**Hand-over after the customer visit: crop-spraying drone**

The customer is a spraying contractor. He runs a fleet of electric multirotor drones over rice and orchards, and repairs them himself. Broken propellers and blocked nozzles cost him the most days. He wants a middle-priced machine, and we expect to build 2,000 a year.

What he needs:

- Carry 10 litres (10 kg) of liquid and fly 12 minutes on one battery, starting with a full tank.
- Spray 2.4 L/min at 3 bar through the 110-015 flat-fan tips he stocks (0.6 L/min each), in lanes about 3 m wide, from 1.5 to 2 m over the crop.
- Use the packs he owns: 12-cell lithium, 44.4 V, 16 Ah, 400 A at most, 250 × 126 × 92 mm, 4.2 kg, with their own leads. They are changed in gloves, without tools.
- Weigh no more than 20 kg with the battery in and the tank empty, so that two people can lift it onto a truck.
- Take off from farm tracks: no more than 2.3 m across the rotor tips.
- Stow without tools in a space 900 × 900 mm and 700 mm high. Loaders lean on stowed machines, so whatever swings away must take a 50 N push at its far end.
- Live with spray drift, dust, sun and a daily rinse, from 0 to 40 °C.
- Let a propeller or a nozzle be changed at the field edge with hand tools, and an arm or a leg in his own workshop.

Our side: we are a light-metal and plastics shop. We can't lay up carbon fibre, and our moulds have no unscrewing cores, so please don't count on either.

## Design

**What has to be lifted**

I budget 16.2 kg with the battery, so 26.2 kg at take-off. Without carbon fibre the frame, arms and legs are aluminium, and my sum of the pieces comes nearer 17.6 kg. I therefore size hover for 280 N, a little over 27.6 kg × 9.81 = 271 N, and full thrust for about twice that, so that the aircraft can still steer and climb in gusts.

Six rotors would fit the span: 700 mm propellers on a 1,600 mm circle give 2.3 m² of disc. They could also land with a dead motor. But they mean half as many again motors, controllers and folding joints, in a middle-priced machine whose owner pays for repairs. I take four, so a dead motor brings it down; the customer has still to be asked about that. So that it falls on nobody, the flight controller must take off only with a fence set for that field and its track, and the handbook must keep people out of it, by a distance to be worked out before release. On a 1,300 mm diagonal, neighbouring rotors stand 919 mm apart, which leaves 157 mm between the tips of 762 mm propellers.

Each propeller needs about 2.5 N·m at 2,750 rpm to hover on 70 N, and 5.2 N·m at 4,030 rpm for 147 N. A direct-drive outrunner rated 2.8 N·m, with 6.5 at peak, covers both. At 100 rpm/V it would run 4,440 rpm unloaded on 44.4 V. Whether it reaches 4,030 on a sagging pack has to be calculated. Peak current is about 68 A, within an 80 A controller, and all four draw about 275 A of the pack's 400. Two 6901 bearings carry the shaft, and an end screw clamps their inner rings to take the lift.

The blades are moulded in glass-filled nylon (PA6-GF30), at 16,000 a year. They swing on bolts, so they trail back for stowing. A 90 g blade with its centre of mass 160 mm out pulls 0.09 × 0.16 × 422² = 2.6 kN, which is 26 MPa in double shear on the 7.95 mm bolt. Nylon is soft in twist, so the sections are thick and little cambered. I estimate flutter beyond 6,000 rpm, and at about 5,400 when warm and wet. That needs a spin test, as does the nylon neck's fatigue at about 30 MPa.

**Arms that fold past the spray rods**

The arms are 40 × 1 mm tubes of 6061, held in two split clamps 60 mm apart between 2 mm plates of 7075. At the outer clamp, 147 N × 500 mm = 73.5 N·m over 1,165 mm³ gives 63 MPa. A 3.2 mm hole for a locating screw lies there, and its edge sees about three times as much, 190 MPa, under a yield of about 275; fatigue there is still to be worked out. A 30 × 1 tube would reach 115 MPa, and 345 at the hole. The outer clamp itself takes 147 × 560 / 60 = 1.4 kN.

Folding upward would put the motors at 516 + 295 = 811 mm, over the height limit. Folding downward would swing the spray rods, whose tips hang 241 mm under the arm, to 114 mm from the middle at 221 mm over the floor, which is inside the tank. So the arms fold sideways, through 130°, about a pin 33 mm beside the tube's axis.

In flight the joint carries 147 N × 295 mm = 43 N·m, and on the ground the bending reverses. A latch would hold one side only. A collar that screws on the inner half and pulls on the outer half's flange draws the faces together all round, and its wall bears about 6 MPa. Four turns by hand free it, and a squeezed O-ring should keep it from walking; the preload left after creep must be tested. All three pieces are moulded in PA6-GF30, and the collar's thread is turned afterwards because we have no unscrewing core.

Folded, the arm hangs on the pin, and a heel stops it. The link from flange to knuckle must pass under the collar, so I make it a trough 40 mm high and 14 mm deep with two gussets. I estimate up to 80 MPa at its notches under the 50 N push, where moist nylon stands 100 to 110. That margin is thin and needs a test.

The upper pod shell is die-cast A380, since it carries the motor and cools the controller. The lower shell clamps the arm from below and otherwise carries only the guard, a lamp and the spray rod, so it is moulded.

**Ten litres round a battery**

The pack is 92 mm high and the sealed electronics bay 48 mm, so a pack in the bay would nearly double it and trap its heat. It lies instead in a 40 mm well in the tank's top, open at one end. The user undoes two straps and the plug, lifts the pack over an 11 mm lip and slides it out. There are 20 mm of room above it, crossed only by the loose leads of its plug.

The tank is rotomoulded HDPE with a 3 mm wall, which suits a large hollow piece at 2,000 a year. Ten litres stand just under the well. Its twelve threaded inserts sit in blind pockets, so nothing pierces the wall. Their places scatter, so whatever bolts on has wide or slotted holes, except the leg clamps, which settle on their legs.

Four 18 × 1 mm legs of 7075 lean out 22° to skids 632 mm apart. If one foot takes all 271 N, the leg sees 101 N across it over 143 mm up to its cross tube: 14.5 N·m over 215 mm³, or 67 MPa.

**Liquid and leads**

Four tips at 0.6 L/min make up the flow. One 2 L/min pump would fall short, so there are two, with bypass valves that open at 4.5 bar. A boom would need folds of its own. The tips hang under the motors instead, where the downwash carries the spray into the crop.

Power leads run inside the arm tubes, with a loose coil past each fold. The hoses are tied under the arms, where a leak shows. Everything on the distribution board is fed through one anti-spark plug. There is no main fuse, because one that blew in flight would stop all four rotors. Against a short I count on the pack's own protection. That his packs have it, and that it holds through the 275 A peak, must still be checked.

**Building and mending it**

The lower plate takes leg sockets, arm seats, board and flight controller, then the inner arms. The tank comes fitted out, and the legs pass through its clamps into their sockets. Pumps, skids, outer arms, hoses and stowing straps follow, then the top plate and the vacuum-formed canopy. Propellers go on last.

A propeller comes off with four M3 screws. Its blades are paired within 0.1 g, so they are sold in pairs. Spray tips unscrew by hand. A leg needs hex keys and a spanner, and on three of the four a new cable tie. An outer arm plugs in under the top plate, so changing one starts with removing the aerial and 20 screws: a workshop job.

**Against the brief**

- 10 litres: met, as they stand just under the well.
- 12 minutes: not shown yet. 2.9 kW mean × 0.2 h = 580 Wh of the pack's 710, which leaves 18% for reserve and ageing. To be flown.
- 2.4 L/min at 3 bar: met on the pumps' ratings, 2 × 2 = 4 L/min at 3.5 bar.
- 3 m lane: to be tested. The fans are wide enough on paper, but the downwash shapes them. To hold 1.5 to 2 m, a height sensor facing the crop must be added: the radar looks ahead.
- Customer's pack, changed in gloves without tools: open. It fits the tray, but he must agree to our half of the plug on each pack's leads, its protection must be checked, and the change tried in gloves.
- 20 kg: met, at 16.2 kg budgeted and 17.6 by the sum of the pieces. To be weighed.
- 2.3 m across the tips: met, 2.06 m.
- Stowed space: met, about 770 × 770 mm and 600 mm high.
- 50 N push: on the arms, to be tested; on the blades, missed. Pivot friction of about 2 N·m alone would hold only 6 N at the motor, and a push away from the stop would swing the arm open. So a buckled strap ties the inner post of each stowed arm's guard to the sleeve of the next arm's hinge. A push at the guard's edge, 400 mm from the pivot, pulls on it with 50 × 400 / 272 = 74 N, and it is rated for 200. Its length is fixed, with about 20 mm to spare, so that nobody can draw the arm hard against its stop. For flight it is buckled in two turns round the inner arm, where the blades don't reach. The blades miss the need: 50 N at a tip puts about 15 N·m on a neck some 6 mm thick, which is near breaking. Before release, a clip-on cradle on each arm must reach over the hinge and hold their tips when stowed, and strap and cradle must be tested with that push. How the cradle grips the arm and clears collar and hose has to be worked out, and the model still lacks it.
- Drift, dust, rinse, sun and 0 to 40 °C: to be tested. The bay is sealed, but the motors are open for cooling and rely on varnished windings. Bearing seals and UV-stable plastics must be specified, and the controllers' temperature calculated.
- Repairs: met for nozzle, leg and arm, though the arm is slow. For the propeller, the curing time of its screws' thread locker must be settled.
- 2,000 a year without carbon fibre or unscrewing cores: met, as the inner threads are cut after moulding.
- Middle price: not costed, which must be done before release.

design.py (build123d, millimetres) builds the pieces and their assembly, and ends with product, the parts list, where each made piece names the folder of its shop programs. Its other words: bodies: what moves as one, the first standing still; joins: how the copies of a body hold; joints: a tree, each at 0 in the pose drawn; stops: copies that meet at the end of a range; cables: drawn only; order: each copy with the way it comes from, and how far; show: about six seconds of the product at work; comes_out: pulls right out; carries: the load of its use; yearly: how many are made in a year; spec: the ratings, loads, sizes and flows of such a product; drives: what moves each axis; tools: tool points with their payload; balances: it walks, flies, swims or balances. Part 1 of 4:

FILE: design.py
"""Crop-spraying quadcopter: 10 litre tank, four folding arms, 30 inch propellers."""

import functools
import math

from build123d import *


UP = (Align.CENTER, Align.CENTER, Align.MIN)
DOWN = (Align.CENTER, Align.CENTER, Align.MAX)
SIDES = (-1, 1)
CORNERS = [(1, 1), (-1, 1), (-1, -1), (1, -1)]
CLEAR = {3: 3.4, 4: 4.5, 5: 5.5}  # clearance holes, ISO 273 medium
PITCH = {3: 0.5, 4: 0.7, 5: 0.8, 6: 1}  # ISO 261 coarse
DRAFT, DIE_DRAFT = 0.6, 2  # degrees, on mouldings and on die castings
THREAD_FLANK = 30  # degrees, on the tank's threads
LEAD_IN, EDGE_BREAK = 0.5, 0.5
SPLIT = 0.4  # each half of a split clamp stands so far off the tube's axis

# Layout. An arm's own frame has x along the tube, and z = 0 on its axis, as the centre body has.
WHEELBASE = 1300
ROTOR_R = WHEELBASE / 2
ARM_Z = 516
ARM_ANGLES = (45, 135, 225, 315)
ARM_D, ARM_WALL = 40, 1  # 63 MPa at the clamp, at full thrust
HINGE_R = 355  # where an arm parts
INNER_FROM, INNER_TO = 83, 352
OUTER_FROM, OUTER_TO = 358, 598
TIE_R, TIE_W, TIE_T = (252, 424, 516), 4.8, 1.3
STOW_STRAP_R, STOW_STRAP_W, STOW_BUCKLE = 200, 15, (26, 7, 20)  # where the strap that holds a folded arm is wound for flight, short of the blades

# Canopy and belly pan. A facet is (heading, reach, height at which the reach holds, lean from upright).
RIM_Z, EAVES_Z, ROOF_Z = -26, 32, 66
RIM_REACH = {0: 175, 45: 185, 90: 156, 135: 168, 180: 148, 225: 168, 270: 156, 315: 185}
ROOF_LEAN = {0: 32, 45: 35, 90: 42, 135: 46, 180: 52, 225: 46, 270: 42, 315: 35}
BONNET_X, BONNET_LEAN = 60, 85  # from here the roof falls toward -x
WALL_LEAN = 4
SHELL_WALL, SHELL_ROUND = 2, 9
ARCH_W = 56
WINDOW_X, WINDOW_W, WINDOW_TOP, WINDOW_R = 64, 54, 23, 6
PANE_T, PANE_LAP = 1.5, 3
BEZEL_W, BEZEL_T = 3.5, 1
ADHESIVE_T = 0.4  # the foam tape under the window frame and the breather
BREATHER_X, BREATHER_Z, BREATHER, BREATHER_HOLE = -57, 5, (18, 20, 0.5), 6  # a membrane, through which the barometer reads
AERIAL_X, AERIAL_Z, AERIAL_HOLE = -22, -6, 8
AERIAL_L, AERIAL_LEAN, AERIAL_NECK, AERIAL_ELBOW = 66, 12, 9.8, 30
CANOPY_POSTS, CANOPY_POST_L = [(x, s * 66) for x in (-14, 106) for s in SIDES], 30
DIMPLE_D, DIMPLE_LEAN = 12, 50
SEAL_WASHER, SEAL_WASHER_SET = (8, 3, 1), 0.8  # under each canopy screw, and its thickness when tight
BELLY_LEAN, BELLY_INSET = 40, 6
PAN_POST_L, BELLY_WALL = 12, 1.75  # what a sheet of 2 thins to
BELLY_DEPTH = PAN_POST_L + BELLY_WALL
BELLY_GAP = 0.3  # under the plate, for the trimmed rim
BELLY_POSTS = [(sx * 108, sy * 35) for sx, sy in CORNERS]
SOCKET_NOTCH_W, SOCKET_NOTCH_Y, NOTCH_R = 34, 96, 6
BOOT_T, BOOT_SINK, BOOT_BORE = 4, 5.5, 38  # stretched 5% on the arm

# Centre frame
PLATE_T, PLATE_GAP = 2, 48
LOWER_INSET, TOP_INSET, PLATE_ROUND = 4, 8, 8  # from the canopy's rim
HATCH = (124, 104, 36)  # length, width and corner radius
WINDOWS = [((0, s * 110), (90, 44)) for s in SIDES] + [((-107, 0), (38, 90))]  # middle and size; they lighten the top plate
SEAL_W, SEAL_T = 9, 2
SEAL_BITE, BOOT_BITE = 0.8, 0.6  # seal and boots are cut so much larger than the canopy leaves room for
CLAMP_R = (90, 150)
CLAMP_W, CLAMP_T, CLAMP_BOLT_Y = 60, 15, 25  # flat bar; each takes up to 1.4 kN at full thrust
CLAMP_EAR_H, CLAMP_FOOT_W, PLATE_SCREW_Y, PLATE_SCREW_TAP = 12, 43, 16, 7
LIMIT_HOLE = 3.2  # in a tube, for the tip of an M3 screw that clocks and retains it
GROMMETS = [(-38, 0), (10, -92), (10, 92)]  # battery leads, pump controller's leads, radar lead
GROMMET_HOLES = (32, 25, 25)  # the plugs pass through them before the slit grommets go in
GROMMET_LIP, GROMMET_T, GROMMET_GRIP, GROMMET_PAIR = 3, 2, 0.2, 8  # a bore is so much smaller than its lead

# Avionics
BOARD_W, BOARD_T = 96, 2.4  # an octagon
BOARD_POSTS = [(sx * 17, sy * 42) for sx, sy in CORNERS]
BOARD_LIFT, DECK_LIFT = 10, 15
XT90_R, XT90_L, XT90_PLUG_L, XT90_NOSE, XT90_W, XT90_H = 29, 27, 16, 10, 20.8, 10.8  # Amass XT90PW-M socket and XT90 plug
XT90_PITCH, XT90_PIN_R, XT90_PIN_HOLE = 10.9, XT90_R + 2.5, 3.8
XT90_PLUS = -XT90_PITCH / 2  # y of the plus pole in an arm's frame; the minus lies on the bevelled side
LEAD_PITCH, LEAD_HOLE = 11, 4.4  # 8 AWG
AUX_ANGLES, AUX_R, XT30_L, XT30_W, XT30_H = (0, 270), 35, 22, 10.2, 5.2  # Amass XT30PW with its plug
XT30_PITCH, XT30_PIN_R, XT30_PIN_HOLE = 5, AUX_R + 1, 1.9
DECK = (60, 94)
PAD_T = 3
AUTOPILOT = (70, 46, 18)
POWER_MODULE, POWER_MODULE_X = (44, 36, 14), 122
RECEIVER, RECEIVER_Y = (44, 30, 24), -130
GNSS_D, GNSS_H, GNSS_X = 60, 15, 104
STATUS_LAMP, STATUS_LAMP_Y = (28, 9, 22), -141

# Arm hinge, about the middle of the faces that meet. The collar is a union nut: it screws on the inner half's nose and pulls on the outer half's flange.
FOLD = 130
PIVOT_X, PIVOT_Y = -24, 33
SLEEVE_D, SLEEVE_BORE, STOP_BORE = 47, 40.1, 35
INNER_SLEEVE, OUTER_SLEEVE, OUTER_SLEEVE_D = 82, 61, 45.4
GLUE_X = -40  # from here to its mouth the inner seat keeps its draft, as a wedge for the adhesive
HINGE_BOLT_X = (-62, 54.5)  # the outer one also stops the open collar
BOLT_PAD_D, BOLT_PAD_Z, BOLT_FLAT_Z = 8, 25, 21.9  # flat seats for the cross bolts' heads and nuts
NOSE_L, NOSE_D, NOSE_TURNS, NOSE_START = 15, 50.4, 3, -13.5
FLANGE_T, FLANGE_CONE = 5, 10  # its back centres the collar
LINK_H, LINK_T, LINK_END, LINK_PLAY, WEB_T = 20, 4.7, -22.5, 0.4, 4.5  # the link runs under the collar, in a slot of the nose
LINK_Y, LINK_ROOT = 11, 2  # it is a deep trough with flat rims, for it takes every push against the fold's stop
GUSSET_T, LINK_SLOT_END = 4.5, -26.5  # two gussets behind the web tie those rims to the knuckle, and the slot clears them
RIB_X, RIB_T, RIB_ROOT, NOSE_RAMP = -36, 3.5, 1.5, 4
EAR_Z, EAR_T, EAR_R, EAR_LEAD_IN = 29.8, 5.2, 9, 1
CHEEK_X, CHEEK_Y = -16, 21  # each ear stands on the rib and on this cheek, which ends just behind the collar
BLOCK_X, BLOCK_Y, BLOCK_TOP, BLOCK_ROUND = 15, (-3.5, 14), 44, 2  # the upper ear is a block that reaches over the collar
BLOCK_CORES = [((-19, 33), (-32.5, 33)), ((-3.5, 26), (-15.5, 35)), ((12, 14.5), (-1, 24))]  # the far corners of the pockets that core it from above
BLOCK_WALL, PIN_WELL_D, BLOCK_DRAIN, BLOCK_DRAINS = 3, 12, 3, [((a[0] + b[0]) / 2, 6) for a, b in BLOCK_CORES]
KNUCKLE_D, KNUCKLE_H, HEEL_R, HEEL_T = 16, 29, 13, 5  # the heel meets the rib when the arm is folded
COLLAR_PITCH, COLLAR_DEPTH, COLLAR_LAND, COLLAR_FLANK, COLLAR_TURNS = 4, 1.6, 1.5, 15, 4  # a stub trapezoidal thread, and the turns that free it
COLLAR_PLAY, FLANK_PLAY = 0.2, 0.3  # on the radius and between the flanks
COLLAR_D, COLLAR_BARREL, COLLAR_BACK, COLLAR_GRIP_D, COLLAR_RIBS, COLLAR_RIB_D = 60, 9, 35, 53.5, 24, 3
DRAG_RING, DRAG_X, DRAG_GROOVE = (45, 2), 21, (48.8, 2.7)  # a greased O-ring, squeezed 15%: its 0.5 N m keep the collar from walking
PIN_D, PIN_HEAD_D, PIN_HEAD_H, PIN_KEY, PIN_THREAD, PIN_THREAD_L = 5.95, 11, 3.5, 4, 5, 9.5
SHOULDER_LEAD_IN = 0.35  # on the hinge pins and blade bolts
PIN_SEAT = EAR_Z + EAR_T - (PIVOT_Y - PIN_HEAD_D / 2) * math.tan(math.radians(DRAFT))
PIN_SHANK = 2 * PIN_SEAT - 1  # short, so that the nut draws the ears onto the bushes: 2 N m of friction keeps a folded arm in until it is strapped
HINGE_PIN = (PIN_D, PIN_SHANK, PIN_THREAD, PIN_THREAD_L, PIN_HEAD_D, PIN_HEAD_H, PIN_KEY)
PIN_WASHER = (10, 5.3, 1)  # ISO 7089 M5
BUSH_BORE, BUSH_D, BUSH_L, BUSH_FLANGE, BUSH_T = 6, 8, 8, 12, 1

# Motor pod, about the rotor's axis. The die-cast upper shell carries the motor and cools its controller; the lower shell is moulded.
POD_D, POD_TOP, POD_BOTTOM, POD_WALL, POD_FLOOR = 90, 24, 28, 2, 3
PIPE_FROM, PIPE_D, CABLE_BORE = -114, 46, 34
POD_BOLTS = [(x, s * 25.5) for x in (-103, -66) for s in SIDES]
LUG_D, LUG_H, LUG_WEB = 9, 6.5, 3
GUARD_ANGLE, GUARD_R, POD_POST_R = 45, 75, 37
GUARD_T, GUARD_TOP, GUARD_POST_D, GUARD_POST_TAP = 3, 47, 8, 10
GUARD_INNER_R, GUARD_EAR_R, GUARD_HUB_R, GUARD_SLOT_W = 49, 6.5, 22, 14
ROD_BOLT_Y, ROD_BOSS_D, ROD_BOSS_H = 14.5, 8, 4
POD_INSERT, POD_INSERT_BOSS_D = (4, 3, 5.7), 9  # outside, thread and length of the inserts for the rod's flange
PEG_X, PEG_BOSS_D, PEG_BOSS_Z = (-106, -90, -74), 7.5, 24.5  # three screws reach into the tube and hold the rotor's axis upright
SHAFT_POCKET, POD_DRAIN, POD_DRAIN_X = (21, 4.5), 3, -33
PHASE_X, PHASE_PITCH, PHASE_HOLE, PHASE_SEAL_D, PHASE_SEAL_L = 35, 9, 7, 7.6, 6  # the motor's three leads and their seals
PHASE_PLUG_X, PHASE_PLUG, PHASE_SOCKET_H, PHASE_PIN, PHASE_LOOP_Z = 5, (9, 27, 8), 9, (5, 7), -20  # the leads loop down and up to their plug
PILOT_H, PILOT_W = 1.5, 1.5
GASKET_T, GASKET_W = 1.2, 3.5
LAMP_X, LAMP, LAMP_LEAD_X, LAMP_LEAD_HOLE, LAMP_PAD_W = -55, (18, 28, 10), -49, 4, 20
ESC, ESC_SPREADER, ESC_BLOCK_H, ESC_LAMP_SOCKET = (62, 36, 1.6), 3, 15, (-4, 14.5, 5)
ESC_PAD_D, ESC_PAD_H, ESC_BOLT_Y = 28, 4.5, 23  # it hangs under the pod's roof, which takes its heat

# Motor 8118, heights over the pod's top
MOTOR_D, FLUX_BORE, FLUX_FROM, BELL_Z = 89, 85.8, 2, 29.5
BELL_T, BELL_LIP, BELL_BOSS_D, BELL_BOSS_UP, BELL_BOSS_DOWN, BELL_NOSE_D = 4, 1, 32, 2, 2.5, 15.5
VENTS, VENT_D, VENT_R = 8, 16, 32
STATOR_D, STATOR_H, STATOR_Z, STATOR_BORE, SLOTS = 81, 18, 8, 34, 36
YOKE_D, TOOTH_W, COIL_END, COIL_R = 54, 2.6, 2.5, (30, 39)
SLOT_MOUTH = 1.8  # it parts the teeth's tips, and the wire is wound through it
MAGNETS, MAGNET_T, MAGNET_H = 42, 2, 20
FOOT_D, FOOT_T, FOOT_BOLT_R, SHOULDER_D = 54, 6, 22, 38
BEARING_BORE, BEARING_D, BEARING_W, BEARING_SPLIT = 12, 24, 6, 15.8  # ISO 15 size 6901
LIP_BORE, LIP_T = 21, 1.5
CARRIER_H = STATOR_Z + STATOR_H
UPPER_BEARING_Z = CARRIER_H - LIP_T - BEARING_W
SHAFT_D, SHAFT_PRESS_D, SHAFT_HEAD_D, SHAFT_HEAD_H = 11.99, 12.03, 16, 2.5  # it slides in the bearings and is pressed in the bell
SHAFT_END, SHAFT_THREAD, SHAFT_TAP = 0.3, 5, 10  # it ends short of the lower ring's face, so that the end screw clamps both rings
SHAFT_WASHER = (15, 5.3, 1)  # ISO 7093 M5
HUB_Z = BELL_Z + BELL_T + BELL_BOSS_UP

# Propeller 30 x 14 inch, with the blades' twist under load: 70 N and 2.5 N m at 2750 rpm in hover, 147 N and 5.2 N m at 4030 rpm.
# The sections are thick and little cambered: in moist nylon they lose 0.5 degrees at full thrust, and flutter only beyond 6000 rpm.
# A blade pulls with 2.6 kN: 27 MPa on its bush, and 30 in its neck with the bending. The blades of a hub are weighed and paired within 0.1 g.
PROP_D, BLADE_PIVOT = 762, 32
HUB_T, HUB_R, HUB_END_R, HUB_BOLT_R, HUB_BORE, HUB_PIVOT_HOLE = 4, 17, 11, 12, 16.2, 8
SPACER_D = 30
ROOT_R, ROOT_L, ROOT_PLATE = 16, 19, 6.4
ROOT_BOSS_D, ROOT_T, ROOT_BORE = 17, 8, 12
BLADE_BUSH = (ROOT_BORE + 0.04, 8, ROOT_T)  # ISO 4379, as sold for pressing in
WASHER_D, WASHER_BORE, WASHER_T = 16, 8.4, 1
WAVE_T, WAVE_ROOM = 0.5, 0.7  # DIN 137 size 8, drawn flat; it gives the blade its friction
BLADE_BOLT_D, BLADE_BOLT_HEAD, BLADE_BOLT_HEAD_H, BLADE_BOLT_KEY, BLADE_THREAD, BLADE_BOLT_THREAD_L = 7.95, 13, 3.5, 5, 6, 5.5
JAM_NUT, JAM_WASHER = (10, 3), (12, 6.4, 1.6)  # ISO 4035 and ISO 7089 M6; they hang in a vent of the bell, and the nut is set with thread locker at 2 N m
HUB_GAP = ROOT_T + 2 * WASHER_T + WAVE_ROOM
HUB_H = HUB_GAP + 2 * HUB_T
SHANK_PROUD = 0.5  # the bolt's shoulder stands so far out of the hub: the nut seats on it, and can't draw the plates onto the blade
BLADE_SHANK = HUB_H + SHANK_PROUD
BLADE_BOLT = (BLADE_BOLT_D, BLADE_SHANK, BLADE_THREAD, BLADE_BOLT_THREAD_L, BLADE_BOLT_HEAD, BLADE_BOLT_HEAD_H, BLADE_BOLT_KEY)
BLADE_SWING = 180 - math.degrees(math.asin((SPACER_D / 2 + ROOT_R) / BLADE_PIVOT))  # until the root meets the spacer
# distance from the pivot, chord ahead of it and behind it, thickness, thickness at both edges, camber, pitch angle
BLADE_STATIONS = [(18, 15, 15, 6.2, 5.6, 0, 0), (34, 17, 19, 6.3, 3.6, 0.3, 8), (54, 22, 28, 6.3, 1.6, 1.2, 17), (84, 25, 38, 6, 1, 2.2, 20), (120, 25, 40, 5.7, 1, 2.3, 17.5),
                  (170, 23, 37, 5.2, 1, 2.1, 14), (220, 20, 32, 4.5, 1, 1.8, 12), (270, 17, 27, 3.7, 1, 1.5, 11), (310, 14, 22, 3, 1, 1.2, 10), (335, 9, 18, 2.4, 1, 0.9, 9),
                  (PROP_D / 2 - BLADE_PIVOT, 2, 13, 1.9, 1, 0.5, 9)]
AEROFOIL = [(0, 0), (0.05, 0.6), (0.14, 0.92), (0.27, 1), (0.5, 0.76), (0.78, 0.32), (1, 0)]  # share of the chord, share of the thickness
ROTOR_TURNS = (-14, -100, -20, 76)
ROTOR_HANDS = (1, -1, 1, -1)  # 1 turns anticlockwise, seen from above

# Drop rod and nozzle
ROD_D, ROD_WALL, ROD_L = 16, 1.5, 132
ROD_FLANGE_D, ROD_FLANGE_T, ROD_SOCKET_D, ROD_SOCKET_L, ROD_BORE = 37, 4, 21, 18, 16.1
ROD_TOP = -POD_BOTTOM - GUARD_T - 1
ROD_SLOT, ROD_SLOT_Z = (28, 8), 80
ROD_PIN, ROD_PIN_Z = (3, 20), -11  # ISO 8752; it sets the way that slot and fan point
NOZZLE_Z, VALVE_Z, CAP_Z, TIP_Z = -152, -191, -209, -241
NOZZLE_THREAD, NOZZLE_THREAD_L = 18, 14  # M18 x 1.5
NOZZLE_SCREW_Z, NOZZLE_BOSS = -158, 12.5  # with this screw out, the nozzle slides off and bares its hose port
UNION_AT, UNION_SLOPE, UNION_L = (-60, -62), 42, 36
HOSE_D, DROP_HOSE_D, HOSE_TURN = 8, 6, 25  # the hose runs 25 degrees round from the tube's underside

# Landing gear
LEG_D, LEG_WALL, LEG_X, LEG_LEAN = 18, 1, 70, 22
SKID_Y, SKID_L = 316, 550
FOAM_D, FOAM_BORE, FOAM_L = 28, 17, 172
SKID_Z = FOAM_D / 2
LEG_SPAN = (ARM_Z + RIM_Z - SKID_Z) / math.cos(math.radians(LEG_LEAN))  # from the skid's axis to the lower plate
LEG_FROM, LEG_L = 10, 497
LEG_BORE, LEG_CLAMP_BORE, LEG_LEAD_IN = 18.1, 18.2, 0.8
LEG_STOP = LEG_FROM + LEG_L - LEG_SPAN  # the shoulder in a socket
SOCKET_D, SOCKET_DEPTH, SOCKET_BOLT, SOCKET_FLANGE, SOCKET_SCREWS = 26, 44, 30, (29, 44, 6), (9, 18)
SOCKET_CORE = 15
OUTER_DRAFT = 1.2  # on the outside of slim die castings
TEE_D, TEE_L, TEE_H, TEE_BOLT, TEE_BOSS_H, TEE_SEAT = 25, 44, 42, 15.5, 5.5, 12.8
RING_D, RING_H, TAB_W, TAB_T, TAB_HOLE, TAB_END = 26, 13, 17, 5, 40, 8
SLIT_W, PINCH_Y, PINCH_W, PINCH_END = 4, -15, 15, 5
BRACE_D, BRACE_WALL, BRACE_FLAT, BRACE_HOLE = 12, 1.5, 22, 9
BRACE_DRAIN, BRACE_DRAIN_AT = 3, 45  # lets the anodising bath out
BRACE_Z = {1: 145, -1: 104}  # by the side in x

# Tank, heights over its flat bottom
TANK_Z, TANK_H, TANK_WALL = 190, 184, 3
TANK_ROUND, TANK_EDGE, NECK_ROOT, NECK_CORNER = 10, 6, 3, 1.2  # radii
TANK_Y, TANK_CHINE, TANK_LEAN = 166, 110, 6  # its half width at the crease along each side, and the lean of its walls all round
SHOULDER_X, SHOULDER_R = 267, 67
TANK_PLAN = [(-163, 126, 30), (-98, TANK_Y, 40), (98, TANK_Y, 40), (163, 126, 30), (180, SHOULDER_R, 45)]  # x, y and radius of each corner at the crease; the last sweeps into the filler shoulder
SLOPE = (180, 86, 0, -46)  # the facet that carries the flow meter
SIDE_WALL, SIDE_SLOPE, SIDE_BEVEL, CHIN_BEVEL = (90, TANK_Y, TANK_CHINE, TANK_LEAN), (90, TANK_Y, TANK_CHINE, -44), (90, 134, TANK_H, 42), (42, 132, 0, -44)
TANK_CHIN, SHOULDER_SLOPE = [(108, 0), (138, 28), (166, 35), (174, 56)], 33  # x and z from the bottom up to the shoulder's underside
LEDGE_Z, LEDGE_Y, LEDGE_X, LEDGE_SPLAY, LEDGE_LEAN = 134, 116, 74, 20, 6
WELL_X, WELL_Y, WELL_DEPTH, WELL_LEAN = 146, 84, 40, 6  # the battery lies in a well that is open toward -x
WELL_Z = TANK_H - WELL_DEPTH
PLINTH, PLINTH_LEAN = (132, 110, 3), 55  # it carries the tray, so that the straps pass under it and spray runs off
PANEL_TOP, PANEL_L, PANEL_W, PANEL_DEPTH, PANEL_TILT, PANEL_LEAN, PANEL_ROUND = 16, 122, 144, 26, 11, 54, 16  # a scoop stiffens each sloping side, from so far under the crease
NECK_D, NECK_H, NECK_BORE = 98, 37, 80  # under the cap
NECK_FOOT_D, NECK_STEP = 102.4, (15, 18)  # between these depths under its rim it widens to the thread's crest
NECK_PITCH, NECK_TURNS, NECK_TOP, NECK_RIDGE, NECK_PLAY = 4, 2, 5, 2, 0.6  # both necks; the play holds on the radius and between the flanks
OUTLET_D, OUTLET_H, OUTLET_BORE = 38, 18, 24
CAP_WALL, CAP_SKIRT, CAP_H, CAP_RIBS, CAP_RIB_D = 3.5, 2.4, 30, 24, 2
CAP_THREAD_L, CAP_TURNS, RELIEF_FROM, RELIEF_W = 18, 5, 0.5, 6
VALVE_D, VALVE_STEM, AIR_HOLES, AIR_HOLE, AIR_HOLE_R = 14, 2.5, 3, 1.6, 4.2  # the umbrella valve in the filler cap
DRAIN_H, DRAIN_RIBS, DRAIN_PORT, DRAIN_PORT_PITCH, DRAIN_BOSS = 16, 12, 13.16, 1.337, (20, 4)  # G1/4
DRAIN_CORE = 11.5  # as moulded, for the tap drill
NECK_GASKET_T, NECK_GASKET_SET = 2, 1.6  # thickness, free and when tight
FILLER_GASKET_D = 102.5  # it snaps behind the cap's thread and stays with the cap
STRAINER_H, STRAINER_WALL, STRAINER_LIP_D, STRAINER_SLOT = 36, 1.5, 85, 1.6
SCREEN_D, SCREEN_H, SCREEN_SEAT_D, SCREEN_LIP_D, SCREEN_WALL = 23, 28, 24.2, 25.6, 1.5  # the suction filter, pushed into the outlet
# The tank's M4 inserts sit in blind pockets, so its wall is unbroken. A hanger pulls 40 N in hover and 90 N at full thrust: 0.4 MPa of shear round its knurl.
INSERT_FACE_D, INSERT_PROUD, INSERT_D, INSERT_L, INSERT_TAP = 10, 1, 7.5, 9, 8.5
POCKET_L, POCKET_ROUND, BOSS_WALL, BOSS_ROOT = 11.5, 2.5, 2.8, 2  # the wall builds up thinner on the pins
TRAY, TRAY_T, TRAY_BOLTS = (246, 148), 1.5, [(sx * 50, sy * 42) for sx, sy in CORNERS]
TRAY_HOLE, TRAY_WASHER = 6, (12, 4.3, 1.6)  # wide holes under DIN 7349 M4 washers take up the scatter of the tank's inserts
TRAY_SLOT, TRAY_SLOTS, TRAY_SLOT_PITCH, TRAY_SLOT_ANGLE = (68, 13), 10, 22, 65
TRAY_LIP_X, TRAY_LIP_W, TRAY_LIP_H = 127.5, 100, 11  # a lip at each end stops the pack
GRIP_T, BATTERY_PAD, BATTERY_PAD_X, LIP_PAD = 2, (10, 108), (-113, -73, 73, 113), (96, 6.5)  # rubber under the pack and on the lips
STRAP_W, STRAP_T, STRAP_X = 25, 1.5, 93
BATTERY = (250, 126, 92)
JACKET_L, JACKET_T, JACKET_SUNK, BATTERY_ROUND = 126, 1.5, 4, 8  # between the pack's two end housings, a bare aluminium jacket cools the cells
BALANCE_SOCKET = (6, 36, 6)  # JST XH, thirteen poles
PUMP_BOX, PUMP_BOX_EARS, PUMP_BOX_AT = (47, 34, 24), 57, (-12, -146)
METER, METER_EARS, METER_Y, METER_UP, METER_PORT_Z = (40, 64, 42), 54, -34, 50, 24
METER_PLUG, METER_PLUG_X, METER_PLUG_Z = (26, 16, 14), 7, 121
EAR_PLATE, EAR_SLOT, PORT_L = 3, 2, 12  # of the bought boxes, whose ears are slotted by so much
MANIFOLD_D, MANIFOLD_H, MANIFOLD_TAP, BRANCH_DROP, BRANCH_L = 36, 22, 8.6, 15, 20
PUMP_D, PUMP_L, PUMP_Y, PUMP_OFFSET, PUMP_PORT, BAND_Y = 40, 120, 52, 28, 10, (14, 104)
BAND_W, BAND_T = 9, 0.7
SADDLE_Y, SADDLE_L = (17, 25), 104  # from the pump's axis
RADAR, RADAR_Y, RADAR_BOLT, RADAR_CLAMP_L, RADAR_FOOT, RADAR_CLAMP_T = (30, 72, 66), 168, 14, 24, 14, 3.5
MAIN_PLUG_AT, MAIN_PLUG, MAIN_PLUG_LEAN, MAIN_PITCH = (-138, -92, 451), (13, 33, 17), 12, 14  # it stands on edge; thickness, height and length of each half
LOOP_X, LOOP_Y, PACK_LEAD_Y, PACK_LEAD_Z = -194, -134, -30, 76  # the loop of the pack's leads, and where they leave it
MAIN_D, CORE_D, AUX_D, SIGNAL_D = 6, 4.5, 4, 3  # leads: 8 AWG, 12 AWG, two-core, signal
LEG_TIE_APART = 11.2  # from a leg's axis to the lead that is tied on it


def sin(angle):
    return math.sin(math.radians(angle))


def cos(angle):
    return math.cos(math.radians(angle))


def tan(angle):
    return math.tan(math.radians(angle))


def polar(radius, angle):
    return radius * cos(angle), radius * sin(angle)


def facet_plane(heading, reach, height, lean):
    """A facet's plane, with its normal outward and its x level."""
    return Plane((*polar(reach, heading), height), (-sin(heading), cos(heading), 0), (*polar(cos(lean), heading), sin(lean)))


def faceted(facets, bottom, top, inset, radius):
    """A convex body between two heights with its edges rounded, lying so far inside its facets."""
    with BuildPart() as body:
        with Locations((0, 0, bottom + radius)):
            Box(WHEELBASE, WHEELBASE, top - bottom - 2 * radius, align=UP)
        for facet in facets:
            split(bisect_by=facet_plane(*facet).offset(-radius), keep=Keep.BOTTOM)
        offset(amount=radius - inset, kind=Kind.ARC)
    return body.part


def rim_outline(inset):
    """The eight corners of the canopy's rim, moved inward."""
    corners = []
    for heading, reach in RIM_REACH.items():
        near, far = reach - inset, RIM_REACH[(heading + 45) % 360] - inset
        along = (far - near * cos(45)) / sin(45)
        corners.append((near * cos(heading) - along * sin(heading), near * sin(heading) + along * cos(heading)))
    return corners


def leg_y(height):
    """How far a leg's axis stands from the middle, at a height over the floor."""
    return SKID_Y - (height - SKID_Z) * tan(LEG_LEAN)


def round_arms(points):
    """Points of an arm's frame, repeated for the four arms."""
    return [(x * cos(angle) - y * sin(angle), x * sin(angle) + y * cos(angle)) for angle in ARM_ANGLES for x, y in points]


def wrapped(circles):
    """The face inside a taut band round circles (x, y, radius), which are listed anticlockwise."""
    pairs = list(zip(circles, circles[1:] + circles[:1]))
    normals = [math.degrees(math.atan2(b[1] - a[1], b[0] - a[0]) - math.acos((a[2] - b[2]) / math.dist(a[:2], b[:2]))) for a, b in pairs]
    with BuildSketch() as face:
        with BuildLine():
            for (a, b), normal, after in zip(pairs, normals, normals[1:] + normals[:1]):
                Line(*[Vector(c[:2]) + Vector(polar(c[2], normal)) for c in (a, b)])
                CenterArc(b[:2], b[2], normal, (after - normal) % 360)
        make_face()
    return face.sketch


def turned(profile):
    """A solid of revolution about z, from the corners (radius, z) of its half section."""
    with BuildPart() as body:
        with BuildSketch(Plane.XZ):
            Polygon(*profile, align=None)
        revolve(axis=Axis.Z)
    return body.part


def ring(outside, bore, height):
    with BuildPart() as body:
        with BuildSketch():
            Circle(outside / 2)
            Circle(bore / 2, mode=Mode.SUBTRACT)
        extrude(amount=height)
    return body.part


def grip(diameter, bottom, top, ribs, rib_d):
    """A ribbed round to turn by hand, which narrows upward by the draft."""
    taper = (top - bottom) * tan(DRAFT)
    with BuildPart() as body:
        with Locations((0, 0, bottom)):
            Cone(diameter / 2, diameter / 2 - taper, top - bottom, align=UP)
            with PolarLocations(diameter / 2 - rib_d / 8, ribs, start_angle=180 / ribs):
                Cone(rib_d / 2, rib_d / 2 - taper, top - bottom, align=UP)
        add(turned([(0, bottom), (diameter, bottom), (diameter / 2 + rib_d, top - 2 * rib_d), (diameter / 2 - rib_d, top), (0, top)]), mode=Mode.INTERSECT)
    return body.part


def ridge(root, crest, land, pitch, start, turns, draft=DIE_DRAFT, flank=THREAD_FLANK):
    """A thread's ridge or groove, right-handed from a height on +x. It stands on the radius root, outside or inside."""
    sunk, lean = root + math.copysign(0.3, root - crest), land * tan(draft)
    base = land + 2 * abs(crest - sunk) * tan(flank)
    with BuildPart() as turn:
        with BuildLine() as path:
            Helix(pitch, pitch, root)
        with BuildSketch(Plane.XZ):
            Polygon((sunk, -base / 2), (crest + lean / 2, -land / 2), (crest - lean / 2, land / 2), (sunk, base / 2), align=None)
        sweep(path=path.line, is_frenet=True)
    return [Pos(0, 0, start + n * pitch) * turn.part for n in range(turns)]


def thread_relief(bore, groove):
    """The groove into which an inside thread runs out, under a shoulder at z = 0; its chamfer takes the feather off the last ridge."""
    radius, end = groove + 0.1, -RELIEF_FROM - RELIEF_W
    return turned([(0, -RELIEF_FROM), (0, end - radius + bore - 1), (bore - 1, end - radius + bore - 1), (radius, end), (radius, -RELIEF_FROM)])


def tapped(d, depth):
    """A blind tapped hole along +z: the thread, three pitches of drilling beyond it and the drill's point."""
    core, end = (d - PITCH[d]) / 2, depth + 3 * PITCH[d]
    return turned([(0, 0), (d / 2, 0), (d / 2, depth), (core, depth), (core, end), (0, end + core / tan(59))])


COLLAR_BORE = NOSE_D / 2 + COLLAR_PLAY
COLLAR_TIP = round(COLLAR_LAND + FLANK_PLAY - 2 * COLLAR_PLAY * tan(COLLAR_FLANK), 1)
COLLAR_START = NOSE_START - 2 * COLLAR_PITCH + FLANK_PLAY / 2  # drawn tight, the collar bears on the back of the nose's ridges
NECK_LAND = (NECK_PITCH - NECK_PLAY) / 2 - (NECK_RIDGE - NECK_PLAY) * tan(THREAD_FLANK)
NECK_START = -NECK_TOP - NECK_TURNS * NECK_PITCH  # from the rim
GROOVE_TIP = round(NECK_LAND + NECK_PLAY * (1 - 2 * tan(THREAD_FLANK)), 1)
GROOVE_START = NECK_START - NECK_GASKET_SET - 2 * NECK_PITCH + NECK_PLAY / 3  # in a cap, which the gasket lifts against the ridge


def case(size, corner, edge):
    """The rounded case of a bought unit, standing on z = 0."""
    with BuildPart() as body:
        with BuildSketch():
            RectangleRounded(size[0], size[1], corner)
        extrude(amount=size[2])
        fillet(body.faces().sort_by(Axis.Z)[-1].edges(), edge)
    return body.part


# ---------------------------------------------------------------- shells

@functools.cache
def canopy_body(inset):
    walls = [(heading, reach, RIM_Z, WALL_LEAN) for heading, reach in RIM_REACH.items()]
    roof = [(heading, reach - (EAVES_Z - RIM_Z) * tan(WALL_LEAN), EAVES_Z, ROOF_LEAN[heading]) for heading, reach in RIM_REACH.items()]
    floor, depth = PLATE_GAP / 2 + PLATE_T + CANOPY_POST_L + SHELL_WALL - inset, 2 * SHELL_ROUND
    radius = DIMPLE_D / 2 + inset * tan(45 - DIMPLE_LEAN / 2)
    with BuildPart() as body:
        add(faceted(walls + roof + [(180, -BONNET_X, ROOF_Z, BONNET_LEAN)], RIM_Z - depth, ROOF_Z, inset, SHELL_ROUND))
        with Locations(*[(x, y, floor) for x, y in CANOPY_POSTS]):  # the screws lie in dimples
            Cone(radius, radius + depth * tan(DIMPLE_LEAN), depth, align=UP, mode=Mode.SUBTRACT)
    return body.part


def make_canopy():
    with BuildPart() as canopy:
        add(canopy_body(0))
        add(canopy_body(SHELL_WALL), mode=Mode.SUBTRACT)
        split(bisect_by=Plane.XY.offset(RIM_Z), keep=Keep.TOP)
        for angle in ARM_ANGLES:  # an arch over each arm
            with BuildSketch(facet_plane(angle, RIM_REACH[angle], 0, 0)):
                Circle(ARCH_W / 2)
                Rectangle(ARCH_W, ARCH_W, align=(Align.CENTER, Align.MAX))
            extrude(amount=SHELL_ROUND * 2, both=True, mode=Mode.SUBTRACT)
        with BuildSketch(facet_plane(270, RIM_REACH[270], 0, 0)):
            with Locations((WINDOW_X, RIM_Z)):
                RectangleRounded(WINDOW_W, 2 * (WINDOW_TOP - RIM_Z), WINDOW_R)
            with Locations((AERIAL_X, AERIAL_Z)):
                Circle(AERIAL_HOLE / 2)
            with Locations((BREATHER_X, BREATHER_Z)):
                Circle(BREATHER_HOLE / 2)
        extrude(amount=SHELL_ROUND * 2, both=True, mode=Mode.SUBTRACT)
        with Locations(*[(x, y, ROOF_Z) for x, y in CANOPY_POSTS]):
            Hole(CLEAR[3] / 2)
    return canopy.part


@functools.cache
def belly_body(inset):
    walls = [(heading, reach - BELLY_INSET, 0, -BELLY_LEAN) for heading, reach in RIM_REACH.items()]
    return faceted(walls, -BELLY_DEPTH, 2 * SHELL_ROUND, inset, SHELL_ROUND)


def make_belly_pan():
    with BuildPart() as pan:
        add(belly_body(0))
        add(belly_body(BELLY_WALL), mode=Mode.SUBTRACT)
        split(bisect_by=Plane.XY.offset(-BELLY_GAP), keep=Keep.BOTTOM)
        with BuildSketch():
            with Locations(*[(sx * LEG_X, sy * RIM_REACH[90]) for sx, sy in CORNERS]):  # room for the leg sockets
                RectangleRounded(SOCKET_NOTCH_W, 2 * (RIM_REACH[90] - SOCKET_NOTCH_Y), NOTCH_R)
            for point, d in zip(GROMMETS, GROMMET_HOLES):  # the leads pass here, and the pan drains
                with Locations(point):
                    Circle(d / 2)
            with Locations(*BELLY_POSTS):
                Circle(CLEAR[3] / 2)
            Circle(CLEAR[4] / 2)  # holds the hose manifold
        extrude(amount=-BELLY_DEPTH, mode=Mode.SUBTRACT)
    return pan.part


def tank_underside(inset):
    """All that lies over the tank's bottom, its chin and its sloping sides, so far inside them."""
    far, (chin_x, chin_z) = SHOULDER_X + 2 * SHOULDER_R, TANK_CHIN[-1]
    with BuildPart() as room:
        with BuildSketch(Plane.XZ) as side:
            Polygon((-SLOPE[1], 0), *TANK_CHIN, (far, chin_z + (far - chin_x) * tan(SHOULDER_SLOPE)), (far, 2 * TANK_H), (2 * TANK_H * tan(SLOPE[3]) - SLOPE[1], 2 * TANK_H), align=None)
            fillet([side.vertices().sort_by_distance(hollow)[0] for hollow in TANK_CHIN[1::2]], 2 * TANK_ROUND)
            offset(amount=-inset)
        extrude(amount=2 * TANK_Y, both=True)
        for heading, *rest in (SIDE_SLOPE, CHIN_BEVEL):
            for s in SIDES:
                split(bisect_by=facet_plane(s * heading, *rest).offset(-inset), keep=Keep.BOTTOM)
    return room.part


@functools.cache
def tank_core():
    """The tank's hull less the radius of its edges: the plan drawn up with its lean, and trimmed to the underside and the top."""
    under = TANK_CHINE * tan(TANK_LEAN)
    with BuildPart() as core:
        with BuildSketch() as plan:
            half = [corner[:2] for corner in TANK_PLAN] + [(SHOULDER_X, SHOULDER_R)]
            Polygon(*[(x, -y) for x, y in half], *half[::-1], align=None)
            for x, y, radius in TANK_PLAN:
                fillet([plan.vertices().sort_by_distance((x, s * y))[0] for s in SIDES], radius)
            with Locations((SHOULDER_X, 0)):
                Circle(SHOULDER_R)
            offset(amount=under - TANK_ROUND / cos(TANK_LEAN))
        extrude(amount=TANK_H, taper=TANK_LEAN)
        add(tank_underside(TANK_ROUND), mode=Mode.INTERSECT)
        for s in SIDES:
            split(bisect_by=facet_plane(s * SIDE_BEVEL[0], *SIDE_BEVEL[1:]).offset(-TANK_ROUND), keep=Keep.BOTTOM)
        split(bisect_by=Plane.XY.offset(TANK_H - TANK_ROUND), keep=Keep.BOTTOM)
    return core.part


def ledge_recess(grown):
    """What is taken from the tank's side to leave the ledge that the leg clamps hold."""
    reach = LEDGE_X * cos(LEDGE_SPLAY) - LEDGE_Y * sin(LEDGE_SPLAY)
    with BuildPart() as recess:
        with Locations((0, LEDGE_Y, LEDGE_Z - grown)):
            Box(4 * LEDGE_X, 2 * LEDGE_X, TANK_H, align=UP)
        for heading, at in ((270, -LEDGE_Y), (-LEDGE_SPLAY, reach), (180 + LEDGE_SPLAY, reach)):
            split(bisect_by=facet_plane(heading, at, LEDGE_Z, -LEDGE_LEAN).offset(grown), keep=Keep.BOTTOM)
        fillet(recess.edges(), TANK_EDGE + grown)
    return recess.part


def side_panel(grown):
    """What is taken from a sloping side, in that facet's frame; it is deepest at its top."""
    walls = [(heading, reach, 0, -PANEL_LEAN) for heading, reach in ((90, -PANEL_TOP), (270, PANEL_TOP + PANEL_L), (0, PANEL_W / 2), (180, PANEL_W / 2))]
    return faceted(walls + [(270, PANEL_TOP, -PANEL_DEPTH, PANEL_TILT - 90)], -2 * PANEL_DEPTH, 3 * PANEL_ROUND, -grown, PANEL_ROUND)


def battery_well(grown):
    """What is taken from the tank's top."""
    walls = [(heading, reach, WELL_Z, -WELL_LEAN) for heading, reach in ((0, WELL_X), (90, WELL_Y), (270, WELL_Y))]
    top = WELL_Z + PLINTH[2]
    with BuildPart() as well:
        add(faceted(walls, WELL_Z, 2 * TANK_H, -grown, TANK_EDGE))
        add(faceted([(90 * n, PLINTH[n % 2] / 2, top, PLINTH_LEAN) for n in range(4)], top - 3 * TANK_EDGE, top, grown, TANK_EDGE), mode=Mode.SUBTRACT)
    return well.part


def insert_places():
    """Where the inserts stand in the wall, z outward: leg tabs, tray, pump controller, flow meter."""
    tab_y = leg_y(TANK_Z + LEDGE_Z + INSERT_PROUD) - TAB_HOLE
    slope = facet_plane(*SLOPE)
    return ([Pos(sx * LEG_X, sy * tab_y, LEDGE_Z) for sx, sy in CORNERS] + [Pos(x, y, WELL_Z + PLINTH[2]) for x, y in TRAY_BOLTS]
            + [Pos(PUMP_BOX_AT[0] + s * PUMP_BOX_EARS / 2, PUMP_BOX_AT[1], LEDGE_Z) for s in SIDES]
            + [slope.location * Pos(s * METER_EARS / 2 - METER_Y, METER_UP) for s in SIDES])


def insert_pocket(grown):
    """An insert's blind pocket, or with the wall that covers it, its boss."""
    with BuildPart() as pocket:
        Cylinder(INSERT_D / 2 + grown, POCKET_L + grown, align=DOWN)
        fillet(pocket.edges().filter_by(GeomType.CIRCLE).sort_by(Axis.Z)[0], POCKET_ROUND + grown)
    return pocket.part


@functools.cache
def tank_body(inset):
    """The tank's outside, or with an inset the room in it."""
    ledges, panels = [[recess, recess.mirror(Plane.XZ)] for recess in (ledge_recess(inset), facet_plane(*SIDE_SLOPE).location * side_panel(inset))]
    neck, foot, root, drop = NECK_D / 2 - inset, NECK_FOOT_D / 2 - inset, -NECK_H - TANK_ROUND, inset / 3
    with BuildPart() as body:
        add(tank_core())
        offset(amount=TANK_ROUND - inset, kind=Kind.ARC)
        for recesses, edge in ((ledges, TANK_EDGE), (battery_well(inset), TANK_EDGE), (panels, PANEL_ROUND)):
            add(recesses, mode=Mode.SUBTRACT)
            fillet(body.edges(Select.NEW), edge - inset)
        with Locations(*insert_places()):
            add(insert_pocket(min(inset, BOSS_WALL)), mode=Mode.SUBTRACT)
        if inset:
            fillet(body.edges(Select.NEW), BOSS_ROOT)
        with Locations((SHOULDER_X, 0, TANK_H + NECK_H)):
            add(turned([(0, root), (foot, root), (foot, -NECK_STEP[1] - drop), (neck, -NECK_STEP[0] - drop), (neck, -inset), (0, -inset)]))
        fillet(body.edges(Select.NEW), NECK_ROOT + inset)
        with Locations((0, 0, TANK_ROUND)):
            Cylinder(OUTLET_D / 2 - inset, OUTLET_H + TANK_ROUND - inset, align=DOWN)
        fillet(body.edges(Select.NEW), NECK_ROOT + inset)
        if inset:
            rims = body.edges().filter_by(GeomType.CIRCLE).group_by(Axis.Z)
            fillet(rims[0] + rims[-1], NECK_CORNER)
        else:
            for rim, d in ((Pos(SHOULDER_X, 0, TANK_H + NECK_H), NECK_D), (Pos(0, 0, -OUTLET_H) * Rot(180, 0, 0), OUTLET_D)):
                for turn in ridge(d / 2, d / 2 + NECK_RIDGE, NECK_LAND, NECK_PITCH, NECK_START, NECK_TURNS):
                    add(rim * turn)
    return body.part


def make_tank():
    with BuildPart() as tank:
        add(tank_body(0))
        add(tank_body(TANK_WALL), mode=Mode.SUBTRACT)
        with Locations((SHOULDER_X, 0, TANK_H + NECK_H)):
            Cylinder(NECK_BORE / 2, 2 * TANK_WALL, align=DOWN, mode=Mode.SUBTRACT)
        with Locations((0, 0, -OUTLET_H)):
            Cylinder(OUTLET_BORE / 2, 2 * TANK_WALL, align=UP, mode=Mode.SUBTRACT)
    return tank.part


def make_lamp_window():
    with BuildPart() as pane:
        with BuildSketch():
            RectangleRounded(WINDOW_W + 2 * PANE_LAP, WINDOW_TOP - RIM_Z + PANE_LAP - 1, PANE_LAP, align=(Align.CENTER, Align.MIN))
        extrude(amount=PANE_T)
    return pane.part


def make_window_frame():
    with BuildPart() as frame:
        with BuildSketch():
            for grown, mode in ((BEZEL_W, Mode.ADD), (0, Mode.SUBTRACT)):
                RectangleRounded(WINDOW_W + 2 * grown, 2 * (WINDOW_TOP - RIM_Z + grown), WINDOW_R + grown, mode=mode)
            split(bisect_by=Plane.XZ, keep=Keep.BOTTOM)
        extrude(amount=BEZEL_T)
    return frame.part


def make_canopy_seal():
    """It lies on the lower plate and shuts the slot round it; its edge bends against the canopy's wall."""
    inset = SHELL_WALL - SEAL_BITE + (PLATE_T + SEAL_T / 2) * tan(WALL_LEAN)
    with BuildPart() as seal:
        with BuildSketch() as flat:
            Polygon(*rim_outline(inset), align=None)
            Polygon(*rim_outline(inset + SEAL_W), align=None, mode=Mode.SUBTRACT)
            fillet(flat.vertices(), SHELL_ROUND - SHELL_WALL + SEAL_BITE)
            with Locations((WINDOW_X, inset - RIM_REACH[270])):  # room for the pane
                Rectangle(WINDOW_W + 2 * PANE_LAP, 2 * PANE_T, mode=Mode.SUBTRACT)
        extrude(amount=SEAL_T)
    return seal.part


def make_arm_boot():
    with BuildPart() as boot:
        with BuildSketch():
            Circle(ARCH_W / 2 + BOOT_BITE)
            Rectangle(ARCH_W + 2 * BOOT_BITE, ARCH_W, align=(Align.CENTER, Align.MAX))
            with Locations((0, SEAL_T - BOOT_BITE / 2 - PLATE_GAP / 2)):  # it presses on the canopy seal
                Rectangle(2 * ARCH_W, ARCH_W, align=(Align.CENTER, Align.MAX), mode=Mode.SUBTRACT)
            Circle(BOOT_BORE / 2, mode=Mode.SUBTRACT)
        extrude(amount=BOOT_T)
    return boot.part


# ---------------------------------------------------------------- centre frame

CLAMP_BOLTS = round_arms([(r, s * CLAMP_BOLT_Y) for r in CLAMP_R for s in SIDES])
PLATE_SCREWS = round_arms([(r, s * PLATE_SCREW_Y) for r in CLAMP_R for s in SIDES])
LIMIT_SCREWS = round_arms([(CLAMP_R[1], 0)])
SOCKET_BOLTS = [(sx * LEG_X + dx * SOCKET_SCREWS[0], sy * leg_y(ARM_Z + RIM_Z) + dy * SOCKET_SCREWS[1]) for sx, sy in CORNERS for dx, dy in CORNERS]
LEAD_PADS = [(GROMMETS[0][0], s * LEAD_PITCH / 2) for s in SIDES]  # plus, minus


def make_lower_plate(chamfered=True):
    with BuildPart() as plate:
        with BuildSketch() as flat:
            Polygon(*rim_outline(LOWER_INSET), align=None)
            fillet(flat.vertices(), PLATE_ROUND)
            for points, d in ((PLATE_SCREWS + LIMIT_SCREWS + BOARD_POSTS + BELLY_POSTS, CLEAR[3]), (SOCKET_BOLTS, CLEAR[4]), *[([point], d) for point, d in zip(GROMMETS, GROMMET_HOLES)]):
                with Locations(*points):
                    Circle(d / 2, mode=Mode.SUBTRACT)
        extrude(amount=PLATE_T)
        if chamfered:  # the edge that a hand meets under the canopy's rim
            chamfer(plate.faces().sort_by(Axis.Z)[0].outer_wire().edges(), EDGE_BREAK)
    return plate.part


def make_top_plate():
    with BuildPart() as plate:
        with BuildSketch() as flat:
            Polygon(*rim_outline(TOP_INSET), align=None)
            fillet(flat.vertices(), PLATE_ROUND)
            RectangleRounded(*HATCH, mode=Mode.SUBTRACT)
            for middle, size in WINDOWS:
                with Locations(middle):
                    RectangleRounded(*size, 2 * PLATE_ROUND, mode=Mode.SUBTRACT)
            with Locations(*PLATE_SCREWS, *CANOPY_POSTS):
                Circle(CLEAR[3] / 2, mode=Mode.SUBTRACT)
        extrude(amount=PLATE_T)
    return plate.part


def clamp_half(bolt_hole):
    """Half of a split clamp; the tube runs along z, and the plate lies on -y."""
    with BuildPart() as clamp:
        with BuildSketch():
            with Locations((0, -SPLIT)):
                Rectangle(CLAMP_W, CLAMP_EAR_H, align=(Align.CENTER, Align.MAX))
                Rectangle(CLAMP_FOOT_W, PLATE_GAP / 2 - SPLIT, align=(Align.CENTER, Align.MAX))
            Circle(ARM_D / 2, mode=Mode.SUBTRACT)
        extrude(amount=CLAMP_T / 2, both=True)
        with Locations(*[(s * CLAMP_BOLT_Y, 0) for s in SIDES]):
            Cylinder(bolt_hole / 2, 2 * PLATE_GAP, rotation=(90, 0, 0), mode=Mode.SUBTRACT)
        with Locations(*[Pos(s * PLATE_SCREW_Y, -PLATE_GAP / 2) * Rot(-90, 0, 0) for s in SIDES]):
            add(tapped(3, PLATE_SCREW_TAP), mode=Mode.SUBTRACT)
    return clamp.part


def make_arm_seat():
    """The lower half, tapped M3 for the clamp bolts and the limit screw."""
    with BuildPart() as seat:
        add(clamp_half(3))
        Cylinder(3 / 2, 2 * PLATE_GAP, rotation=(90, 0, 0), mode=Mode.SUBTRACT)
    return seat.part


def make_arm_clamp():
    return clamp_half(CLEAR[3])


def make_distribution_board():
    with BuildPart() as board:
        with BuildSketch():
            RegularPolygon(BOARD_W / 2, 8, major_radius=False, rotation=22.5)
            with Locations(*BOARD_POSTS):
                Circle(3.2 / 2, mode=Mode.SUBTRACT)
            with Locations(*LEAD_PADS):
                Circle(LEAD_HOLE / 2, mode=Mode.SUBTRACT)
            with Locations(*round_arms([(XT90_PIN_R, s * XT90_PITCH / 2) for s in SIDES])):
                Circle(XT90_PIN_HOLE / 2, mode=Mode.SUBTRACT)
            with Locations(*[Rot(0, 0, angle) * Pos(XT30_PIN_R, s * XT30_PITCH / 2) for angle in AUX_ANGLES for s in SIDES]):
                Circle(XT30_PIN_HOLE / 2, mode=Mode.SUBTRACT)
        extrude(amount=BOARD_T)
    return board.part


def make_deck():
    with BuildPart() as deck:
        with BuildSketch():
            RectangleRounded(*DECK, PLATE_ROUND)
            with Locations(*BOARD_POSTS):
                Circle(CLEAR[3] / 2, mode=Mode.SUBTRACT)
        extrude(amount=PLATE_T)
    return deck.part

def make_damping_pad():
    with BuildPart() as pad:
        with BuildSketch():
            RectangleRounded(DECK[0] - 4, AUTOPILOT[1] - 4, 4)
        extrude(amount=PAD_T)
    return pad.part


# ---------------------------------------------------------------- arms and hinges

def make_inner_arm():
    with BuildPart() as tube:
        add(ring(ARM_D, ARM_D - 2 * ARM_WALL, INNER_TO - INNER_FROM))
        with Locations((0, 0, HINGE_R + HINGE_BOLT_X[0] - INNER_FROM)):
            Cylinder(CLEAR[3] / 2, 2 * ARM_D, rotation=(90, 0, 0), mode=Mode.SUBTRACT)
        with Locations((0, -ARM_D / 2, CLAMP_R[1] - INNER_FROM)):  # takes the limit screw
            Cylinder(LIMIT_HOLE / 2, ARM_D / 2, rotation=(90, 0, 0), mode=Mode.SUBTRACT)
    return tube.part


def make_outer_arm():
    with BuildPart() as tube:
        add(ring(ARM_D, ARM_D - 2 * ARM_WALL, OUTER_TO - OUTER_FROM))
        with Locations((0, 0, HINGE_R + HINGE_BOLT_X[1] - OUTER_FROM)):
            Cylinder(CLEAR[3] / 2, 2 * ARM_D, rotation=(90, 0, 0), mode=Mode.SUBTRACT)
        with Locations(*[(0, ARM_D / 2, ROTOR_R + x - OUTER_FROM) for x in PEG_X]):  # take the pod's peg screws
            Cylinder(LIMIT_HOLE / 2, ARM_D / 2, rotation=(90, 0, 0), mode=Mode.SUBTRACT)
    return tube.part


ACROSS = Plane((0, 0, 0), (1, 0, 0), (0, 1, 0))  # a side view of the hinge, drawn out toward the pivot


def link_slot():
    """The way for the outer half's link. The lip that stops the tube bridges it."""
    reach = NOSE_D / 2 + 2 * COLLAR_DEPTH
    with BuildPart() as slot:
        with BuildSketch(ACROSS.offset(reach)):
            Rectangle(-2 * LINK_SLOT_END, 2 * (LINK_H + LINK_PLAY))
        extrude(amount=LINK_Y - LINK_PLAY - reach, taper=DRAFT)
        split(bisect_by=Plane.YZ, keep=Keep.BOTTOM)
        Cylinder(SLEEVE_BORE / 2, 2 * (HINGE_R - INNER_TO), rotation=(0, 90, 0), mode=Mode.SUBTRACT)
    return slot.part


def block_cores():
    """The pockets in the block's top."""
    near = BLOCK_Y[0] + BLOCK_WALL
    with BuildSketch() as cores:
        for a, b in BLOCK_CORES:
            Polygon((a[0], near), a, b, (b[0], near), align=None)
        fillet(cores.vertices(), BLOCK_ROUND)
    return cores.sketch


def fork_side():
    """The block above and the ear below, seen across the arm."""
    foot, mouth = -EAR_Z - EAR_T, EAR_Z + EAR_LEAD_IN
    with BuildSketch() as side:
        Polygon((RIB_X, foot), (CHEEK_X, foot), (CHEEK_X, mouth), (BLOCK_X, mouth), (BLOCK_X, BLOCK_TOP), (RIB_X, BLOCK_TOP), align=None)
        levels = side.vertices().group_by(Axis.Y)
        fillet(levels[0] + levels[-1], BLOCK_ROUND)
    return side.sketch


def hinge_fork():
    """Block and ear, with the knuckle's room between them."""
    flare = PIVOT_X + BUSH_FLANGE / 2  # from here the fork opens, to lead the knuckle in
    with BuildPart() as fork:
        with BuildSketch(ACROSS):
            add(fork_side().mirror(Plane.XZ))
            Polygon(*[(x, s * z) for s in SIDES for x, z in ((RIB_X, EAR_Z), (flare, EAR_Z), (CHEEK_X, EAR_Z + EAR_LEAD_IN))[::-s]], align=None, mode=Mode.SUBTRACT)
        extrude(amount=PIVOT_Y + EAR_R + 1, taper=DRAFT)
        with BuildSketch():
            add(wrapped([(BLOCK_X, -2, 1), (BLOCK_X, BLOCK_Y[1], 1), (PIVOT_X, PIVOT_Y, EAR_R), (RIB_X, PIVOT_Y - HEEL_T / 2, 1), (RIB_X, -2, 1)]))
        extrude(amount=2 * BLOCK_TOP, both=True, mode=Mode.INTERSECT)
    return fork.part


def make_inner_hinge(drilled=True):
    seat, rib_end, mouth = INNER_TO - HINGE_R, PIVOT_Y - HEEL_T / 2, SLEEVE_BORE / 2 + (INNER_SLEEVE + GLUE_X) * tan(DRAFT)
    with BuildPart() as pockets:
        with BuildSketch(Plane.XY.offset(BLOCK_TOP)):
            add(block_cores())
        extrude(amount=PIN_SEAT - BLOCK_TOP, taper=2 * DRAFT)
        fillet(pockets.edges().group_by(Axis.Z)[0], BLOCK_WALL / 2)
    with BuildPart() as hinge:
        add(hinge_fork())
        for x, reach in ((RIB_X, rib_end), (CHEEK_X - RIB_T, CHEEK_Y)):  # rib and cheek
            with BuildSketch(ACROSS):
                with Locations((x, 0)):
                    Rectangle(RIB_T, 2 * EAR_Z + EAR_T, align=(Align.MIN, Align.CENTER))
            extrude(amount=reach, taper=DRAFT)
        with BuildSketch(Plane.XZ):  # the wall that closes their back
            add(fork_side())
        extrude(amount=-BLOCK_Y[0], taper=DRAFT)
        with BuildSketch():  # sleeve and nose
            Polygon((-INNER_SLEEVE, 0), (0, 0), (0, NOSE_D / 2), (-NOSE_L, NOSE_D / 2), (-NOSE_L - NOSE_RAMP, SLEEVE_D / 2), (1 - INNER_SLEEVE, SLEEVE_D / 2), (-INNER_SLEEVE, SLEEVE_D / 2 - 1), align=None)
        revolve(axis=Axis.X)
        fillet(hinge.edges(Select.NEW).filter_by_position(Axis.X, RIB_X - 1, RIB_X + RIB_T + 1), RIB_ROOT)
        for turn in ridge(NOSE_D / 2, NOSE_D / 2 + COLLAR_DEPTH, COLLAR_LAND, COLLAR_PITCH, NOSE_START, NOSE_TURNS, 0, COLLAR_FLANK):
            add(Plane.YZ.location * turn)
        with Locations(Pos(HINGE_BOLT_X[0], 0), Pos(HINGE_BOLT_X[0], 0) * Rot(180, 0, 0)):
            Cone(BOLT_PAD_D / 2 + BOLT_PAD_Z * tan(DIE_DRAFT), BOLT_PAD_D / 2, BOLT_PAD_Z, align=UP)
        with BuildSketch():
            Polygon((-INNER_SLEEVE, 0), (0, 0), (0, STOP_BORE / 2 + LEAD_IN), (-LEAD_IN, STOP_BORE / 2), (seat, STOP_BORE / 2), (seat, SLEEVE_BORE / 2),
                    (GLUE_X, SLEEVE_BORE / 2), (LEAD_IN - INNER_SLEEVE, mouth), (-INNER_SLEEVE, mouth + LEAD_IN), align=None)
        revolve(axis=Axis.X, mode=Mode.SUBTRACT)
        add(link_slot(), mode=Mode.SUBTRACT)
        chamfer(hinge.edges(Select.LAST).filter_by(Axis.Z).group_by(Axis.X)[-1], LINK_ROOT)
        add(pockets.part, mode=Mode.SUBTRACT)
        with Locations((PIVOT_X, PIVOT_Y, PIN_SEAT)):  # the pin's head lies in this well
            Cone(PIN_WELL_D / 2, PIN_WELL_D / 2 + BLOCK_TOP * tan(2 * DRAFT), BLOCK_TOP, align=UP, mode=Mode.SUBTRACT)
        with Locations(*[(x, y, PIN_SEAT) for x, y in BLOCK_DRAINS]):
            Cylinder(BLOCK_DRAIN / 2, EAR_T, align=DOWN, mode=Mode.SUBTRACT)
        if drilled:
            with Locations((PIVOT_X, PIVOT_Y, PIN_SEAT)):
                CounterSinkHole(BUSH_BORE / 2, BUSH_BORE / 2 + LEAD_IN, 2 * BLOCK_TOP, 90)
            with Locations((HINGE_BOLT_X[0], 0)):
                Cylinder(CLEAR[3] / 2, 2 * BLOCK_TOP, mode=Mode.SUBTRACT)
    return hinge.part


def link_room(length):
    """The link lies between these three faces, which close in toward the pivot by the draft."""
    end = LINK_H - length * tan(DRAFT)
    with BuildPart() as room:
        with BuildSketch(ACROSS):
            Polygon((-length, -end), (0, -LINK_H), (0, LINK_H), (-length, end), align=None)
        extrude(amount=PIVOT_Y)
        split(bisect_by=ACROSS.offset(LINK_Y).rotated((0, 0, -DRAFT)))
    return room.part


def gusset_gap(length):
    """The room behind the web, between its gussets."""
    half, flare = LINK_H - GUSSET_T, length * tan(DRAFT)
    with BuildPart() as gap:
        with BuildSketch(ACROSS):
            with Locations((LINK_END, 0)):
                Polygon((-length, -half - flare), (0, -half), (0, half), (-length, half + flare), align=None)
        extrude(amount=PIVOT_Y - BUSH_D / 2)
    return gap.part


def flange_back(radius):
    return FLANGE_T + (NOSE_D / 2 - radius) * tan(FLANGE_CONE)
